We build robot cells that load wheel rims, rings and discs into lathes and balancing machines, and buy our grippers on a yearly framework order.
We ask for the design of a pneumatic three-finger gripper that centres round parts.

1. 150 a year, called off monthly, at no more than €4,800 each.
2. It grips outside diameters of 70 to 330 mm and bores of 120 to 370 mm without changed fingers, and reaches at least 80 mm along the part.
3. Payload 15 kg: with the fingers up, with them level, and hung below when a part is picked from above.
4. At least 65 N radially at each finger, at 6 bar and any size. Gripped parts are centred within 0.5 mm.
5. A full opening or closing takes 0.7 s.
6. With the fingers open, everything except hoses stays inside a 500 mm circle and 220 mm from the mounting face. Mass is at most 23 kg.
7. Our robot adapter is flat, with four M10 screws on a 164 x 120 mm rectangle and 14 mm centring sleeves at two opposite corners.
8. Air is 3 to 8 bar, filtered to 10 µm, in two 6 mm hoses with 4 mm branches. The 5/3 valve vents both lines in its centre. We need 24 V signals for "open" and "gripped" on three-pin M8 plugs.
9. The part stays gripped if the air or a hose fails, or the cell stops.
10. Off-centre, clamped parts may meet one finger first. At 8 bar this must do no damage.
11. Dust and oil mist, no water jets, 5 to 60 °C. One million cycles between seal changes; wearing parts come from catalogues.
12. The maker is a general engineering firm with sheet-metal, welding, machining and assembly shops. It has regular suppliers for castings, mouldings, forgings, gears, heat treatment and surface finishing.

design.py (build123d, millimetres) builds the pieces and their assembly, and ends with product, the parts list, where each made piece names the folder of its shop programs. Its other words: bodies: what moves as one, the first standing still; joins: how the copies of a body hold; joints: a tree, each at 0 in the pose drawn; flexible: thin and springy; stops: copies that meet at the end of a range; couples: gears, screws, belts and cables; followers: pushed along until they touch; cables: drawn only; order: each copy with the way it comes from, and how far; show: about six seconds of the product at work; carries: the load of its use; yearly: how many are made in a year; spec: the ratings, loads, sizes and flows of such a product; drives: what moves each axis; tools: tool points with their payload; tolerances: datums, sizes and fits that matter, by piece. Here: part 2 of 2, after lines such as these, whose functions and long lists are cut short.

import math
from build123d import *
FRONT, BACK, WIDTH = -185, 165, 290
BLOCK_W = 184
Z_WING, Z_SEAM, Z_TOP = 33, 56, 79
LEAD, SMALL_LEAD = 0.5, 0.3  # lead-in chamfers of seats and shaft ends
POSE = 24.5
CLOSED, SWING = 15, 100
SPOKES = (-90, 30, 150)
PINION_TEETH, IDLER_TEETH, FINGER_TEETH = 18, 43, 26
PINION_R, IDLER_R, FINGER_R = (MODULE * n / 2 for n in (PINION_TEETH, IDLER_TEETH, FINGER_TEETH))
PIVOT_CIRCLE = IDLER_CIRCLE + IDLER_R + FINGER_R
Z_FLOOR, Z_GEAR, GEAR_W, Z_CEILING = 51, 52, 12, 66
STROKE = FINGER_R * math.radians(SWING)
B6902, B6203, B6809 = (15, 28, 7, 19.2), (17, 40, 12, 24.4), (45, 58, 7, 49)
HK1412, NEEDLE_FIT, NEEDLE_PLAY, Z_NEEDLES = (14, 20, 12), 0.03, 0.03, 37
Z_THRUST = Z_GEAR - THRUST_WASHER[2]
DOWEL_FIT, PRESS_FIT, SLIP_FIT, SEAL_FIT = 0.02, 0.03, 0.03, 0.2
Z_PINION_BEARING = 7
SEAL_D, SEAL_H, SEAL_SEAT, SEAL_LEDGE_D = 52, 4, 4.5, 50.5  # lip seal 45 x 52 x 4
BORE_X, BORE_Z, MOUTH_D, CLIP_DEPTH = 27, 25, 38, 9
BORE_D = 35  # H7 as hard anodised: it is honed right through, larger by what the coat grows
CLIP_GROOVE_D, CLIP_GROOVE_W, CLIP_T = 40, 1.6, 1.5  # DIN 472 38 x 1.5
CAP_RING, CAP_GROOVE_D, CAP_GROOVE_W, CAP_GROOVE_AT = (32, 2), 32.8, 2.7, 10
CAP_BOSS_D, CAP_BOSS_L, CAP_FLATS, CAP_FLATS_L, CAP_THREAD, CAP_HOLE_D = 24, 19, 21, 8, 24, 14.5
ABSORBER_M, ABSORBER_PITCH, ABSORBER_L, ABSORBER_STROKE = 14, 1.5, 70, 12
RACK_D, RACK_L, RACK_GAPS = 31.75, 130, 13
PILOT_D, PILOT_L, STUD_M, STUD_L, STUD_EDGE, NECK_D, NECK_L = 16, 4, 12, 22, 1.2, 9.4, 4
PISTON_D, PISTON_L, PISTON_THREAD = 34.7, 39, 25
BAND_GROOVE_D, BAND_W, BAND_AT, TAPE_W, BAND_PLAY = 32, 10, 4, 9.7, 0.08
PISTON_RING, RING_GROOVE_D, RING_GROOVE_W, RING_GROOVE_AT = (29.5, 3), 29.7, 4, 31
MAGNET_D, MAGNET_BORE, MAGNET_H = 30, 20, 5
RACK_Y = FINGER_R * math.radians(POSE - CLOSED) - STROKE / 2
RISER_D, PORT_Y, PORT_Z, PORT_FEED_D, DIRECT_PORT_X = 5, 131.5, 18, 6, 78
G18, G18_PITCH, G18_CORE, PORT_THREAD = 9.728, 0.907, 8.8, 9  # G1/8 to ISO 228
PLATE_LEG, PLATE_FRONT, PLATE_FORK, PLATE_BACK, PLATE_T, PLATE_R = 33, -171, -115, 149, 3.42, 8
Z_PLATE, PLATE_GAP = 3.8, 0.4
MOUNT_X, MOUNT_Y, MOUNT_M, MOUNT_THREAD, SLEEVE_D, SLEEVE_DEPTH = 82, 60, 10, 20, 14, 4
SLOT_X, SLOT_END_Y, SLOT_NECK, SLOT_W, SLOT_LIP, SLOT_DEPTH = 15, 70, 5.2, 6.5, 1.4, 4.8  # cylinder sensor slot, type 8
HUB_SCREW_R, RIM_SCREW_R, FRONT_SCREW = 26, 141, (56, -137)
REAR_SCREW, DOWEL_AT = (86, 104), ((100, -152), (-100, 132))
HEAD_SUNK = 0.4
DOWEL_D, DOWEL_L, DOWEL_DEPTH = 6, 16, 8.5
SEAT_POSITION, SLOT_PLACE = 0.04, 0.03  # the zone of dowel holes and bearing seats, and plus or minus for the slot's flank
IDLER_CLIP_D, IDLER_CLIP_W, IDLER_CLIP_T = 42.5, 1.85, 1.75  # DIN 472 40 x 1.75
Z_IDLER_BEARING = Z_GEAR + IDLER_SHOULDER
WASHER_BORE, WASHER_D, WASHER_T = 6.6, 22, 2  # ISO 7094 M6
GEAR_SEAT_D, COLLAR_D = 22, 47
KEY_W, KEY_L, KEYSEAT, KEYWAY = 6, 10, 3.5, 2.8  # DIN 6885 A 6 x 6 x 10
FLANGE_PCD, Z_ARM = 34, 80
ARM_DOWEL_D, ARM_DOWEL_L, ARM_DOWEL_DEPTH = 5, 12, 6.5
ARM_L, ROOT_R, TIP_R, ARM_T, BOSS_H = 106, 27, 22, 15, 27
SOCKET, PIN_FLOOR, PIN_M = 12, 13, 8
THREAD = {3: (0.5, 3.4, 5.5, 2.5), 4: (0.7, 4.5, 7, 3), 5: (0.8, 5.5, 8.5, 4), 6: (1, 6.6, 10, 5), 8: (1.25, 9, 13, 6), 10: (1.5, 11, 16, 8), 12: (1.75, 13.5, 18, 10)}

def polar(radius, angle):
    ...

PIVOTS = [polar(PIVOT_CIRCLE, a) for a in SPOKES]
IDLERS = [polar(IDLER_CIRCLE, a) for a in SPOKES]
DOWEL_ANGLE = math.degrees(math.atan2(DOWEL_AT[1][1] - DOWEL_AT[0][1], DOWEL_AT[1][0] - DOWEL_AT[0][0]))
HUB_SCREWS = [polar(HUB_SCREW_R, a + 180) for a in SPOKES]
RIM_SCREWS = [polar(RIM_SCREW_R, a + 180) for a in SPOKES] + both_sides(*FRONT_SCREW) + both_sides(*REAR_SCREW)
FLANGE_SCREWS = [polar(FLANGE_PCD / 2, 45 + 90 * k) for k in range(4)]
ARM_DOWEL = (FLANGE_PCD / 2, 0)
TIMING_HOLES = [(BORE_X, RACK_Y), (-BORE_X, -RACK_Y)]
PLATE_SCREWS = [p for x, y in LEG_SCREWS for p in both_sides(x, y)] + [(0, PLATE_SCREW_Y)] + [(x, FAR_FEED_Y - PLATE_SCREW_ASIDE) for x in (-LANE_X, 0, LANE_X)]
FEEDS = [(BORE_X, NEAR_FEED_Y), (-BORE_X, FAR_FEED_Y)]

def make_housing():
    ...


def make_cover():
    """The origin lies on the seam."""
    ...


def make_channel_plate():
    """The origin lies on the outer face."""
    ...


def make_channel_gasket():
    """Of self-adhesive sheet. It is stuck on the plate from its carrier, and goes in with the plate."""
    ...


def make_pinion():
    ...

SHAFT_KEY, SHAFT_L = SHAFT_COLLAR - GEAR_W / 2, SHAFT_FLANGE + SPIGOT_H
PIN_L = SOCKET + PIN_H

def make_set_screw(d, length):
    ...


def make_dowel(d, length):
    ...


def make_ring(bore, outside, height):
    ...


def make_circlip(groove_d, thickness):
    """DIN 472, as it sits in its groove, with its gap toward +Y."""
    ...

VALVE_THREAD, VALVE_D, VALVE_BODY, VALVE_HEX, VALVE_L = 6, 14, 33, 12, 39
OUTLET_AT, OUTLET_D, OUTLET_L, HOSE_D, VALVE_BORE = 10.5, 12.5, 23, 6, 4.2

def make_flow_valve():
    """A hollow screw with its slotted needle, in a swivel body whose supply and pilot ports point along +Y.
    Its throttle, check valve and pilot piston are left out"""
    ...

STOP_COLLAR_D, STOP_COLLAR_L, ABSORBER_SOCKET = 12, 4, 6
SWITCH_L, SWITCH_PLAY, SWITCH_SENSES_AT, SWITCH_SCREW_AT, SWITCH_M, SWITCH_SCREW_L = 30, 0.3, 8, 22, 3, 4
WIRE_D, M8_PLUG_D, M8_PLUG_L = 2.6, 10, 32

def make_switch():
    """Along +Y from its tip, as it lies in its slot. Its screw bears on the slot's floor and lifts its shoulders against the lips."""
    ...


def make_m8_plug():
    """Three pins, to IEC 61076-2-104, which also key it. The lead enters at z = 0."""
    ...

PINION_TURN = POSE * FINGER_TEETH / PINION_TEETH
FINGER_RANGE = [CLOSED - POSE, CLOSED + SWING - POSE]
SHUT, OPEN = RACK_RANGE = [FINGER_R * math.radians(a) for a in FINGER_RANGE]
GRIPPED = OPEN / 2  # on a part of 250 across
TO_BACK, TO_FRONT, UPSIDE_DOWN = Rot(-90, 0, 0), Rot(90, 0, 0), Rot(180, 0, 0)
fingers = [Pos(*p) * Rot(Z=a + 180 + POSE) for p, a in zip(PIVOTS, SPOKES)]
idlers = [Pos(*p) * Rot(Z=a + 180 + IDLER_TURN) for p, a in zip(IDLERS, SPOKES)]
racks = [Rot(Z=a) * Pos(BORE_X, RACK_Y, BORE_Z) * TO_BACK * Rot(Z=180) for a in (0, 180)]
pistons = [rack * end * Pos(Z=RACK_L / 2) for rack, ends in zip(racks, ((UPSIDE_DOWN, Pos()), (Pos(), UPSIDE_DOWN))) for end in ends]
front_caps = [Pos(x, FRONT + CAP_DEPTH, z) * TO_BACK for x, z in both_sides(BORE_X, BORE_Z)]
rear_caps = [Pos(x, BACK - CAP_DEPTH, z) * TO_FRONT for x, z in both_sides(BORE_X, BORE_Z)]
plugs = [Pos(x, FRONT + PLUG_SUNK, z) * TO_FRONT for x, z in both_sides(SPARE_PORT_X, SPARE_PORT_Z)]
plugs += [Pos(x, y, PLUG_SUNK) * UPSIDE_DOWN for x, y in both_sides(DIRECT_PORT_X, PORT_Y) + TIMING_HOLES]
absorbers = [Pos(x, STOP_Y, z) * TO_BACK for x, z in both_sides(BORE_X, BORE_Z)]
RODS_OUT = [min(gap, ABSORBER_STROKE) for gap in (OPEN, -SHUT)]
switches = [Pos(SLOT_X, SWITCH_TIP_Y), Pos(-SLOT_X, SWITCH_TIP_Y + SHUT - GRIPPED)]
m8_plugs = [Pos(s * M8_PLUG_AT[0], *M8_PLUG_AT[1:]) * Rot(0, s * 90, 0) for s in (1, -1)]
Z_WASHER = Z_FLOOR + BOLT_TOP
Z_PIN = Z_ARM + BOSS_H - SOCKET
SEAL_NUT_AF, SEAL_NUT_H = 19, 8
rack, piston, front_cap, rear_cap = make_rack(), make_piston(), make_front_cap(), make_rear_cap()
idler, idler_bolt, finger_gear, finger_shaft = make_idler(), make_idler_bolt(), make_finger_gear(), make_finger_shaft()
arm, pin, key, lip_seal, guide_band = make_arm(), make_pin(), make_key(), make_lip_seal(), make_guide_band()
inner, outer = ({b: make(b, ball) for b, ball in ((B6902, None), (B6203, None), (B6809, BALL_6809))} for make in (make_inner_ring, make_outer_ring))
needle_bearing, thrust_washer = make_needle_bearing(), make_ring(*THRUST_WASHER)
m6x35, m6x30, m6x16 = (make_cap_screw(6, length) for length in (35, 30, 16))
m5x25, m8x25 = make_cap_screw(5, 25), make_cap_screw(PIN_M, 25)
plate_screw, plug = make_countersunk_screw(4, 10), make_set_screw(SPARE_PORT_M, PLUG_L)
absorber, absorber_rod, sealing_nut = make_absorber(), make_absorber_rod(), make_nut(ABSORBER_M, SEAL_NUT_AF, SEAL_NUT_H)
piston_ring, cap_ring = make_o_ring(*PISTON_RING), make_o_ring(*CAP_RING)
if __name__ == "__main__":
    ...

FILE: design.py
    cap_clip, idler_clip = make_circlip(CLIP_GROOVE_D, CLIP_T), make_circlip(IDLER_CLIP_D, IDLER_CLIP_T)
    magnet, washer = make_ring(MAGNET_BORE, MAGNET_D, MAGNET_H), make_ring(WASHER_BORE, WASHER_D, WASHER_T)
    cover_dowel, arm_dowel = make_dowel(DOWEL_D, DOWEL_L), make_dowel(ARM_DOWEL_D, ARM_DOWEL_L)
    flow_valve, switch, switch_screw, m8_plug = make_flow_valve(), make_switch(), make_set_screw(SWITCH_M, SWITCH_SCREW_L), make_m8_plug()

    assembly = Compound(children=[
        Location() * make_housing(),  # Housing-1
        Pos(Z=Z_SEAM) * make_cover(),  # Cover-1
        *[Pos(x, y, Z_SEAM - DOWEL_L / 2) * cover_dowel for x, y in DOWEL_AT],  # Cover dowel
        *[Pos(x, y, Z_TOP - 6 - HEAD_SUNK) * m6x30 for x, y in RIM_SCREWS],  # Rim screw
        *[Pos(x, y, Z_TOP - 5 - HEAD_SUNK) * m5x25 for x, y in HUB_SCREWS],  # Hub screw
        Pos(Z=Z_PLATE) * make_channel_gasket(),  # Channel gasket-1
        Pos(Z=Z_PLATE - PLATE_T) * make_channel_plate(),  # Channel plate-1
        *[Pos(x, y, Z_PLATE - PLATE_T) * UPSIDE_DOWN * plate_screw for x, y in PLATE_SCREWS],  # Plate screw
        *[place * plug for place in plugs],  # Port plug
        *[Pos(s * BLOCK_W / 2, PORT_Y, PORT_Z) * Rot(0, s * 90, 0) * flow_valve for s in (1, -1)],  # Flow valve
        *[place * switch for place in switches],  # Magnetic switch
        *[place * Pos(0, SWITCH_SCREW_AT, SLOT_DEPTH - SWITCH_SCREW_L) * UPSIDE_DOWN * switch_screw for place in switches],  # Switch screw
        *[place * m8_plug for place in m8_plugs],  # Switch plug
        *[place * rack for place in racks],  # Rack
        *[place * piston for place in pistons],  # Piston
        *[place * Pos(Z=RING_GROOVE_AT + RING_GROOVE_W / 2) * piston_ring for place in pistons],  # Piston seal
        *[place * Pos(Z=BAND_AT + (BAND_W - TAPE_W) / 2) * Rot(Z=90) * guide_band for place in pistons],  # Guide band
        *[place * Pos(Z=PISTON_L) * magnet for place in pistons[1::2]],  # Ring magnet
        *[place * front_cap for place in front_caps],  # Front cap
        *[place * rear_cap for place in rear_caps],  # Rear cap
        *[place * Pos(Z=CAP_GROOVE_AT + CAP_GROOVE_W / 2) * cap_ring for place in front_caps + rear_caps],  # Cap seal
        *[place * Pos(Z=-CLIP_T) * Rot(Z=180) * cap_clip for place in front_caps + rear_caps],  # Cap circlip
        *[place * absorber for place in absorbers],  # Shock absorber
        *[place * Pos(Z=-out) * absorber_rod for place, out in zip(absorbers, RODS_OUT)],  # Absorber rod
        *[place * Pos(Z=-CAP_BOSS_L - SEAL_NUT_H) * sealing_nut for place in rear_caps],  # Sealing nut
        Pos(Z=Z_PINION_BEARING) * Rot(Z=PINION_TURN) * make_pinion(),  # Pinion-1
        Pos(Z=Z_PINION_BEARING) * inner[B6902],  # Lower pinion bearing inner ring-1
        Pos(Z=Z_PINION_BEARING) * outer[B6902],  # Lower pinion bearing outer ring-1
        Pos(Z=Z_CEILING) * inner[B6902],  # Upper pinion bearing inner ring-1
        Pos(Z=Z_CEILING) * outer[B6902],  # Upper pinion bearing outer ring-1
        *[place * Pos(Z=Z_GEAR) * idler for place in idlers],  # Idler
        *[place * Pos(Z=Z_FLOOR) * idler_bolt for place in idlers],  # Idler bolt
        *[place * Pos(Z=Z_IDLER_BEARING) * inner[B6203] for place in idlers],  # Idler bearing inner ring
        *[place * Pos(Z=Z_IDLER_BEARING) * outer[B6203] for place in idlers],  # Idler bearing outer ring
        *[place * Pos(Z=Z_IDLER_BEARING + B6203[2]) * idler_clip for place in idlers],  # Idler circlip
        *[place * Pos(Z=Z_WASHER) * washer for place in idlers],  # Idler washer
        *[place * Pos(Z=Z_WASHER + WASHER_T) * m6x35 for place in idlers],  # Idler screw
        *[place * Pos(Z=Z_NEEDLES) * finger_shaft for place in fingers],  # Finger shaft
        *[place * Pos(Z=Z_GEAR) * finger_gear for place in fingers],  # Finger gear
        *[place * Pos(GEAR_SEAT_D / 2 - KEYSEAT, 0, Z_NEEDLES + SHAFT_KEY) * key for place in fingers],  # Parallel key
        *[place * Pos(Z=Z_NEEDLES) * needle_bearing for place in fingers],  # Lower finger bearing
        *[place * Pos(Z=Z_THRUST) * thrust_washer for place in fingers],  # Thrust washer
        *[place * Pos(Z=Z_CEILING) * inner[B6809] for place in fingers],  # Upper finger bearing inner ring
        *[place * Pos(Z=Z_CEILING) * outer[B6809] for place in fingers],  # Upper finger bearing outer ring
        *[place * Pos(Z=Z_TOP - SEAL_SEAT) * lip_seal for place in fingers],  # Lip seal
        *[place * Pos(*ARM_DOWEL, Z_ARM - ARM_DOWEL_L / 2) * arm_dowel for place in fingers],  # Arm dowel
        *[place * Pos(Z=Z_ARM) * arm for place in fingers],  # Arm
        *[place * Pos(x, y, Z_ARM + ARM_T - 6 - HEAD_SUNK) * m6x16 for place in fingers for x, y in FLANGE_SCREWS],  # Arm screw
        *[place * Pos(ARM_L, 0, Z_PIN) * pin for place in fingers],  # Pin
        *[place * Pos(ARM_L, 0, Z_PIN + PIN_FLOOR) * m8x25 for place in fingers],  # Pin screw
    ])


# ---------------------------------------------------------------- product

def copies(name, *numbers):
    return [f"{name}-{n}" for n in numbers]


def each(name, count):
    return copies(name, *range(1, count + 1))


def rings(bearing, *numbers):
    return copies(f"{bearing} inner ring", *numbers) + copies(f"{bearing} outer ring", *numbers)


def put(names, way, travel):
    return {"put": names, "from": way, "travel": travel}


def thread(male, d, start, end, pitch=None):
    return {"male": male, "d": d, "pitch": pitch or THREAD[d][0], "from": list(start), "to": list(end)}


def located(seam, dowels, pinion_z, finger_z):
    """The seam and the seats of both dowels are the datums for the bearing seats, which lie at these heights."""
    seats = [{"at": at, "position": SEAT_POSITION} for at in ([0, 0, pinion_z], *[[*p, finger_z] for p in PIVOTS])]
    return {"general": "ISO 2768-mK", "datums": [[0, (RIM_SCREW_R + BACK) / 2, seam], *[dowel["at"] for dowel in dowels]], "features": dowels + seats}


def dowel_holes(places, z):
    return [{"at": [*p, z], "position": SEAT_POSITION} for p in places]


def bearing_pieces(name, bought, **more):
    return {f"{name} {ring} ring": {"bought": bought, **{word: value[k] for word, value in more.items()}} for k, ring in enumerate(("inner", "outer"))}


UP, DOWN, AHEAD, BEHIND = [0, 0, 1], [0, 0, -1], [0, -1, 0], [0, 1, 0]
THREE, SIDES = (1, 2, 3), ((1, "right"), (2, "left"))
ALUMINIUM, GEAR_STEEL, SHAFT_STEEL = "aluminium 6061-T6", "case-hardening steel 16MnCr5", "alloy steel 42CrMo4"
BRONZE_ANODISED, BLACK_ANODISED = "#ad9b74 anodised aluminium", "#1a1b1f anodised aluminium"
BAR, MOST_BAR, EFFICIENCY, SWING_SECONDS, PAYLOAD_KG = 6, 8, 0.8, 0.7, 15
NEWTONS_A_BAR = EFFICIENCY * 2 * math.pi * BORE_D ** 2 / 4 / 10
FINGER_NMM = round(BAR * NEWTONS_A_BAR * FINGER_R / 3, -2)
# A fixed part that lies off centre meets one pin first, which then takes the whole drive. A round part pushes along its own
# radius, and has its shortest lever with the arms wide open: 511 N, at 36 degrees to the arm.
WIDEST_X, WIDEST_Y = polar(ARM_L, CLOSED + SWING)
STALL_LEVER = PIVOT_CIRCLE * WIDEST_Y / math.hypot(PIVOT_CIRCLE - WIDEST_X, WIDEST_Y)
STALL_NEWTONS, STALL_ANGLE = round(MOST_BAR * NEWTONS_A_BAR * FINGER_R / STALL_LEVER), math.degrees(math.asin(STALL_LEVER / ARM_L))
ABSORBER = "hydraulic shock absorber M14 x 1.5 with fixed stop, stroke 12, 30 J, for pressure chambers to 10 bar"
ENDS = ((1, "opening"), (2, "closing"))
slot_flank = list((Pos(*DOWEL_AT[1]) * Rot(Z=DOWEL_ANGLE) * Pos(0, (DOWEL_D + SLIP_FIT) / 2, DOWEL_DEPTH / 2)).position)
pin_feet, pin_tips = ([tuple((place * Pos(ARM_L, 0, z)).position) for place in fingers] for z in (Z_ARM + BOSS_H, Z_PIN + PIN_L))


def rack_copies(n):
    return [f"Rack-{n}", f"Ring magnet-{n}", *[c for name in ("Piston", "Piston seal", "Guide band") for c in copies(name, 2 * n - 1, 2 * n)]]


def rack_steps(n, side, rack_y):
    """Both pistons are tightened on the bench. The rack goes in from the front without its rear ring, and on until that ring's groove stands
    out behind; there it takes the ring and goes back. So neither ring passes the pinion's window or the timing hole."""
    front, rear, ring = 2 * n - 1, 2 * n, f"Piston seal-{2 * n}"
    through = BACK - RACK_L / 2 - RING_GROOVE_AT - rack_y
    return [{"group": f"{side} rack", "steps": [{"put": [f"Rack-{n}"]}, put([f"Piston-{front}"], AHEAD, 30), put([f"Piston-{rear}"], BEHIND, 30),
                                                put([f"Guide band-{front}"], AHEAD, 60), put([f"Guide band-{rear}"], BEHIND, 60),
                                                put([f"Piston seal-{front}"], AHEAD, 30), put([f"Ring magnet-{n}"], BEHIND, 15)]},
            put([f"@{side} rack"], AHEAD, 330),
            {**put([ring], BEHIND, 120), "aside": {c: [0, through, 0] for c in rack_copies(n) if c != ring}}]


product = {
    "name": "Pneumatic three-finger centric gripper with swivel arms",
    "yearly": 150,
    "pieces": {
        "Housing": {"folder": "housing", "material": ALUMINIUM, "finish": BRONZE_ANODISED, "threads": [
            thread(False, G18, (s * BLOCK_W / 2, PORT_Y, PORT_Z), (s * (BLOCK_W / 2 - PORT_THREAD), PORT_Y, PORT_Z), G18_PITCH) for s in (1, -1)]},
        "Cover": {"folder": "cover", "material": ALUMINIUM, "finish": BRONZE_ANODISED},
        "Channel plate": {"folder": "channel_plate", "material": "stainless steel 304"},
        "Channel gasket": {"folder": "channel_gasket", "material": "rubber NBR", "finish": "black rubber"},
        "Rack": {"folder": "rack", "material": SHAFT_STEEL, "threads": [thread(True, STUD_M, (0, 0, s * (RACK_L / 2 + PILOT_L + NECK_L)), (0, 0, s * (RACK_L / 2 + STUD_L))) for s in (1, -1)]},
        "Piston": {"folder": "piston", "material": ALUMINIUM, "threads": [thread(False, STUD_M, (0, 0, PILOT_L + LEAD), (0, 0, PISTON_THREAD))]},
        "Front cap": {"folder": "front_cap", "material": ALUMINIUM, "finish": BLACK_ANODISED},
        "Rear cap": {"folder": "rear_cap", "material": ALUMINIUM, "finish": BLACK_ANODISED, "threads": [thread(False, ABSORBER_M, (0, 0, -CAP_BOSS_L), (0, 0, CAP_THREAD - CAP_BOSS_L), ABSORBER_PITCH)]},
        "Pinion": {"folder": "pinion", "material": GEAR_STEEL},
        "Idler": {"folder": "idler", "material": GEAR_STEEL},
        "Idler bolt": {"folder": "idler_bolt", "material": SHAFT_STEEL},
        "Finger gear": {"folder": "finger_gear", "material": GEAR_STEEL},
        "Finger shaft": {"folder": "finger_shaft", "material": SHAFT_STEEL},
        "Arm": {"folder": "arm", "material": "steel C45", "finish": "blackened steel"},
        "Pin": {"folder": "pin", "material": SHAFT_STEEL, "finish": "#66686e phosphated steel"},
        **bearing_pieces("Lower pinion bearing", "BEARING 6902"),
        **bearing_pieces("Upper pinion bearing", "BEARING 6902"),
        **bearing_pieces("Idler bearing", "BEARING 6203"),
        "Lower finger bearing": {"bought": "drawn cup needle roller bearing HK1412 14 x 20 x 12", "material": "bearing steel 100Cr6", "grams": 10.5},
        "Thrust washer": {"bought": "PTFE-lined bronze thrust washer 24 x 42 x 1.5", "material": "phosphor bronze", "grams": 11},
        **bearing_pieces("Upper finger bearing", "deep groove ball bearing 6809-2RS 45 x 58 x 7", grams=(15, 25), material=("bearing steel 100Cr6",) * 2),
        "Lip seal": {"bought": "radial shaft lip seal 45 x 52 x 4 NBR", "material": "rubber NBR", "finish": "black rubber", "grams": 5},
        "Piston seal": {"bought": "ORING 29.5x3", "material": "rubber NBR"},
        "Cap seal": {"bought": "ORING 32x2", "material": "rubber NBR"},
        "Guide band": {"bought": "split piston guide band 35 x 32 x 9.7, filled PTFE", "material": "PTFE", "finish": "brown plastic", "flexible": True, "grams": 4},
        "Ring magnet": {"bought": "ring magnet NdFeB 30 x 20 x 5", "finish": "nickel", "grams": 15},
        "Cap circlip": {"bought": "circlip DIN 472 38 x 1.5", "material": "spring steel", "finish": "blackened steel", "flexible": True, "grams": 4},
        "Idler circlip": {"bought": "circlip DIN 472 40 x 1.75", "material": "spring steel", "finish": "blackened steel", "flexible": True, "grams": 4.7},
        "Parallel key": {"bought": "parallel key DIN 6885 A 6 x 6 x 10", "material": "steel C45", "grams": 2.5},
        "Idler washer": {"bought": "extra large washer ISO 7094 M6", "material": "mild steel S235", "finish": "zinc steel", "grams": 5.4},
        "Cover dowel": {"bought": "ISO2338 6x16"},
        "Arm dowel": {"bought": "ISO2338 5x12"},
        "Rim screw": {"bought": "ISO4762 M6x30", "finish": "zinc steel"},
        "Hub screw": {"bought": "ISO4762 M5x25", "finish": "zinc steel"},
        "Idler screw": {"bought": "ISO4762 M6x35"},
        "Arm screw": {"bought": "ISO4762 M6x16", "finish": "zinc steel"},
        "Pin screw": {"bought": "ISO4762 M8x25", "finish": "blackened steel"},
        "Plate screw": {"bought": "ISO10642 M4x10"},
        "Port plug": {"bought": "ISO4026 M5x5", "finish": "blackened steel"},
        "Shock absorber": {"bought": ABSORBER, "material": "stainless steel 303", "grams": 58,
                           "threads": [thread(True, ABSORBER_M, (0, 0, STOP_COLLAR_L), (0, 0, ABSORBER_L), ABSORBER_PITCH)]},
        "Absorber rod": {"bought": ABSORBER, "material": "stainless steel 420", "grams": 4},
        "Sealing nut": {"bought": "sealing lock nut M14 x 1.5 with polyamide ring", "material": "mild steel S235", "finish": "zinc steel", "grams": 10,
                        "threads": [thread(False, ABSORBER_M, (0, 0, 0), (0, 0, SEAL_NUT_H), ABSORBER_PITCH)]},
        "Flow valve": {"bought": "pilot-operated check valve G1/8 with meter-out throttle, manual vent and sealing ring; swivel push-in ports for 6 mm hose and 4 mm pilot hose, 10 bar",
                       "material": "brass C360", "finish": "nickel", "grams": 36, "threads": [thread(True, G18, (0, 0, 0), (0, 0, -VALVE_THREAD), G18_PITCH)]},
        "Magnetic switch": {"bought": "teach-in magnetic cylinder sensor for T-slot 8, PNP normally open, short-circuit proof, 24 V 100 mA, with a short lead", "material": "PA6-GF30",
                            "finish": "black plastic", "grams": 3, "threads": [thread(False, SWITCH_M, (0, SWITCH_SCREW_AT, SWITCH_PLAY), (0, SWITCH_SCREW_AT, SLOT_DEPTH - SWITCH_PLAY))]},
        "Switch screw": {"bought": "ISO4026 M3x4"},
        "Switch plug": {"bought": "3-pin M8 plug, moulded on the sensor's lead", "material": "PA6", "finish": "black plastic", "grams": 5},
    },
    # Each shaft has one bearing in the housing and one in the cover, so both carry their seats at close positions to the two dowels
    "tolerances": {
        "Housing": located(Z_SEAM, dowel_holes(DOWEL_AT, Z_SEAM - DOWEL_DEPTH / 2), Z_PINION_BEARING + B6902[2] / 2, Z_NEEDLES + HK1412[2] / 2),
        "Cover": located(0, dowel_holes(DOWEL_AT[:1], DOWEL_DEPTH / 2) + [{"at": slot_flank, "place": SLOT_PLACE}],
                         Z_CEILING - Z_SEAM + B6902[2] / 2, Z_CEILING - Z_SEAM + B6809[2] / 2),
    },
    "bodies": {
        "frame": ["Housing-1"],
        **{f"{side} piston": rack_copies(n) for n, side in SIDES},
        **{f"{end} absorber": [f"Absorber rod-{n}"] for n, end in ENDS},
        "pinion": ["Pinion-1", "Lower pinion bearing inner ring-1", "Upper pinion bearing inner ring-1"],
        **{f"idler {n}": [f"{name}-{n}" for name in ("Idler", "Idler bearing outer ring", "Idler circlip")] for n in THREE},
        **{f"finger {n}": [f"{name}-{n}" for name in ("Finger shaft", "Finger gear", "Parallel key", "Upper finger bearing inner ring", "Arm dowel", "Arm", "Pin", "Pin screw")]
           + copies("Arm screw", *range(4 * n - 3, 4 * n + 1)) for n in THREE},
    },
    # Threads aren't listed here: screws and pistons go in with thread locker, port plugs with thread sealant
    "joins": [
        *[[dowel, "Housing-1", "press"] for dowel in each("Cover dowel", 2)],
        ["Lower pinion bearing inner ring-1", "Pinion-1", "press"], ["Upper pinion bearing inner ring-1", "Pinion-1", "press"],
        *[[f"{a}-{n}", f"{b}-{n}", "press"] for n in THREE for a, b in (
            ("Idler bearing outer ring", "Idler"), ("Finger gear", "Finger shaft"), ("Arm dowel", "Finger shaft"),
            ("Upper finger bearing inner ring", "Finger shaft"))],
        *[[bearing, "Housing-1", "press"] for bearing in each("Lower finger bearing", 3)],
        ["Channel gasket-1", "Channel plate-1", "glue"],
        *[[seal, "Cover-1", "press"] for seal in each("Lip seal", 3)],
        *[[f"Ring magnet-{n}", f"Piston-{2 * n}", "glue"] for n in (1, 2)],
    ],
    "joints": [
        *[{"name": f"finger {n}", "type": "hinge", "on": "frame", "moves": f"finger {n}", "at": [*p, Z_CEILING], "axis": UP, "range": FINGER_RANGE} for n, p in zip(THREE, PIVOTS)],
        *[{"name": f"idler {n}", "type": "hinge", "on": "frame", "moves": f"idler {n}", "at": [*p, Z_GEAR + GEAR_W / 2], "axis": UP} for n, p in zip(THREE, IDLERS)],
        {"name": "pinion", "type": "hinge", "on": "frame", "moves": "pinion", "at": [0, 0, BORE_Z], "axis": UP},
        {"name": "right piston", "type": "slide", "on": "frame", "moves": "right piston", "at": [BORE_X, RACK_Y, BORE_Z], "axis": BEHIND, "range": RACK_RANGE},
        {"name": "left piston", "type": "slide", "on": "frame", "moves": "left piston", "at": [-BORE_X, -RACK_Y, BORE_Z], "axis": AHEAD, "range": RACK_RANGE},
        *[{"name": f"{end} absorber", "type": "slide", "on": "frame", "moves": f"{end} absorber", "at": tuple(place.position), "axis": BEHIND, "range": [out - ABSORBER_STROKE, out]}
          for (_, end), place, out in zip(ENDS, absorbers, RODS_OUT)],
    ],
    # Each absorber brakes the last 12 mm of a stroke: 19 J at 8 bar, and 20 J on a first stroke without back pressure
    "followers": [{"joint": f"{end} absorber", "between": [f"Absorber rod-{n}", f"Piston-{2 * n}"], "toward": -1} for n, end in ENDS],
    "couples": [
        {"follows": "pinion", "drive": "right piston", "ratio": math.degrees(1 / PINION_R), "between": ["Pinion-1", "Rack-1"]},
        {"follows": "left piston", "drive": "pinion", "ratio": math.radians(PINION_R), "between": ["Rack-2", "Pinion-1"]},
        *[{"follows": f"idler {n}", "drive": "pinion", "ratio": -PINION_TEETH / IDLER_TEETH, "between": [f"Idler-{n}", "Pinion-1"]} for n in THREE],
        *[{"follows": f"finger {n}", "drive": f"idler {n}", "ratio": -IDLER_TEETH / FINGER_TEETH, "between": [f"Finger gear-{n}", f"Idler-{n}"]} for n in THREE],
    ],
    "stops": [
        # Closing ends on the left rack, opening on the right one
        {"joint": "right piston", "at": SHUT, "between": ["Piston-4", "Shock absorber-2"]},
        {"joint": "right piston", "at": OPEN, "between": ["Piston-2", "Shock absorber-1"]},
    ],
    # Each rack pushes with 577 N at 6 bar. After a fifth for friction, that is 8 N m at each finger and 76 to 128 N at each pin.
    "drives": [{"joint": "right piston", "by": ["Housing-1", "Piston-1"], "rated": round(BAR * NEWTONS_A_BAR), "peak": round(MOST_BAR * NEWTONS_A_BAR), "speed": round(STROKE / SWING_SECONDS)}],
    # Hung from the plain pins by friction (0.1, safety 2) a part may weigh 1.2 kg; a heavier one takes the user's stepped pins, in the same sockets.
    "tools": [{"on": f"Arm-{n}", "at": foot, "payload_kg": PAYLOAD_KG / 3} for n, foot in zip(THREE, pin_feet)],
    # Air: 3 to 8 bar, 6 nominal, 1.6 normal litres a cycle, from a 5/3 valve outside, whose centre vents both lines.
    #   Flow valve-1 (right) feeds closing: rear right chamber, right lane, front left chamber. Flow valve-2 (left) feeds opening: rear left chamber, left lane, front right chamber.
    #   The robot's hose set brings each line to its own valve and, by a Y, to the other valve's pilot, so air leaves a chamber only while the other line is live.
    #   The stop circuit drops the 5/3 valve to its centre. Then, and if the supply or a hose fails, both check valves shut: the fingers stand still and the grip stays.
    #   Each valve throttles the air that leaves through it, is set for 0.7 s a swing, and is vented by hand for service. The gear room breathes through the cover's seam.
    # 24 V DC from the robot's controller, 10 mA for each switch and 100 mA at most from its output; pin 1 plus, 3 minus, 4 signal.
    #   Each switch slides over the whole stroke, sees about 20 mT under its magnet, and is taught a window of 2 mm there. Its lead runs along the slot to its plug.
    #   Magnetic switch-1 reports "open". Magnetic switch-2 is set to the part and reports "gripped": fingers that miss or lose the part run past it.
    "cables": [{"d": WIRE_D, "finish": "black rubber", "through": [["frame", tuple((switch_at * Pos(0, SWITCH_L, SLOT_DEPTH / 2)).position), BEHIND],
                                                                  ["frame", [s * SLOT_X, BACK + WIRE_D, SLOT_DEPTH / 2], BEHIND], ["frame", tuple(plug_at.position), [s, 0, 0]]]}
               for s, switch_at, plug_at in zip((1, -1), switches, m8_plugs)],
    # Bores, rings and bands take a pneumatic seal grease; teeth, needles and thrust washers a lithium gear grease
    "order": [
        {"put": ["Housing-1"]},
        {"group": "plate", "steps": [{"put": ["Channel plate-1"]}, put(["Channel gasket-1"], UP, 10)]},
        put(["@plate"], DOWN, 10),
        put(each("Plate screw", len(PLATE_SCREWS)), DOWN, 15),
        put(copies("Port plug", 3, 4), DOWN, 10),
        put(copies("Port plug", 1, 2), AHEAD, 10),
        put(each("Lower finger bearing", 3), UP, 25),
        put(each("Thrust washer", 3), UP, 10),
        *[step for (n, side), (_, y) in zip(SIDES, TIMING_HOLES) for step in rack_steps(n, side, y)],
        # From here until the cover is on, two pins of the assembly nest stand in the racks' timing holes
        {"group": "pinion", "steps": [{"put": ["Pinion-1"]}, put(rings("Lower pinion bearing", 1), DOWN, 10), put(rings("Upper pinion bearing", 1), UP, 10)]},
        put(["@pinion"], UP, 60),
        put(each("Idler bolt", 3), UP, 20),
        *[step for n in THREE for step in (
            {"group": f"idler {n}", "steps": [{"put": [f"Idler-{n}"]}, put(rings("Idler bearing", n), UP, 15), put([f"Idler circlip-{n}"], UP, 10)]}, put([f"@idler {n}"], UP, 30))],
        put(each("Idler washer", 3), UP, 15),
        put(each("Idler screw", 3), UP, 40),
        # Each shaft is gripped by its dowel and lowered at its angle; a gauge on the cover's dowels then checks all three
        *[step for n, a in zip(THREE, SPOKES) for step in (
            {"group": f"shaft {n}", "steps": [{"put": [f"Finger shaft-{n}"]}, put([f"Parallel key-{n}"], [*polar(1, a + 180 + POSE), 0], 25),
                                              put([f"Finger gear-{n}"], DOWN, 35), put(rings("Upper finger bearing", n), UP, 25),
                                              put([f"Arm dowel-{n}"], UP, 15)]}, put([f"@shaft {n}"], UP, 40))],
        put(each("Cover dowel", 2), UP, 15),
        put(["Cover-1"], UP, 40),
        put(each("Rim screw", len(RIM_SCREWS)) + each("Hub screw", 3), UP, 45),
        put(each("Lip seal", 3), UP, 15),
        put(copies("Port plug", 5, 6), DOWN, 10),
        *[step for k, (cap, way) in enumerate((("Front cap-1", AHEAD), ("Front cap-2", AHEAD), ("Rear cap-1", BEHIND), ("Rear cap-2", BEHIND)), 1) for step in (
            {"group": f"cap {k}", "steps": [{"put": [cap]}, put([f"Cap seal-{k}"], [-v for v in way], 40)]}, put([f"@cap {k}"], way, 60), put([f"Cap circlip-{k}"], way, 30))],
        *[put([f"Shock absorber-{n}", f"Absorber rod-{n}"], BEHIND, 60) for n, _ in ENDS],
        put(each("Sealing nut", 2), BEHIND, 40),
        put(each("Arm", 3), UP, 15),
        put(each("Arm screw", 12), UP, 30),
        put(each("Pin", 3), UP, 20),
        put(each("Pin screw", 3), UP, 120),
        put(["Flow valve-1"], [1, 0, 0], 65),
        put(["Flow valve-2"], [-1, 0, 0], 65),
        put(each("Magnetic switch", 2), BEHIND, 80),
        put(each("Switch screw", 2), DOWN, 10),
        put(each("Switch plug", 2), BEHIND, 30),
    ],
    "show": [{"move": {"right piston": to}, "seconds": seconds} for to, seconds in ((OPEN, 1.5), (GRIPPED, 1), (OPEN, 1), (SHUT, 1.8), (0, 0.7))],
    "carries": [{"on": each("Arm", 3), "newtons": round(PAYLOAD_KG * 9.81)}],
    # It stands on its mounting face; at work four M10 screws and two sleeves hold that face to a robot's adapter
    "spec": {
        "size": [WIDTH, None, Z_PIN + PIN_L],
        "grams": 19000,
        "volts": 24,
        "work": [{"drive": "right piston", "by": "fluid", "out": "finger 1", "travel": SWING, "newtons": FINGER_NMM, "rated": round(BAR * NEWTONS_A_BAR)}],
        "mates": [["Housing-1", f"M{MOUNT_M}"]],
        # From each valve's outlet to the chamber behind it on its own side, and to the one diagonally opposite
        "flows": [{"of": "air", "bar": BAR, "in": [s * (BLOCK_W / 2 + OUTLET_AT), PORT_Y + OUTLET_L - 3, PORT_Z], "out": [x, y, BORE_Z - BORE_D / 2 + 3], "bore": 1.5}
                  for s, feed in zip((-1, 1), FEEDS) for x, y in ((s * BORE_X, PORT_Y), feed)],
        "loads": [{"in": "Housing-1", "bar": MOST_BAR},
                  *[{"on": f"Pin-{n}", "newtons": STALL_NEWTONS, "way": [*polar(1, a + 180 + POSE + STALL_ANGLE), 0], "at": tip} for n, a, tip in zip(THREE, SPOKES, pin_tips)]],
    },
}
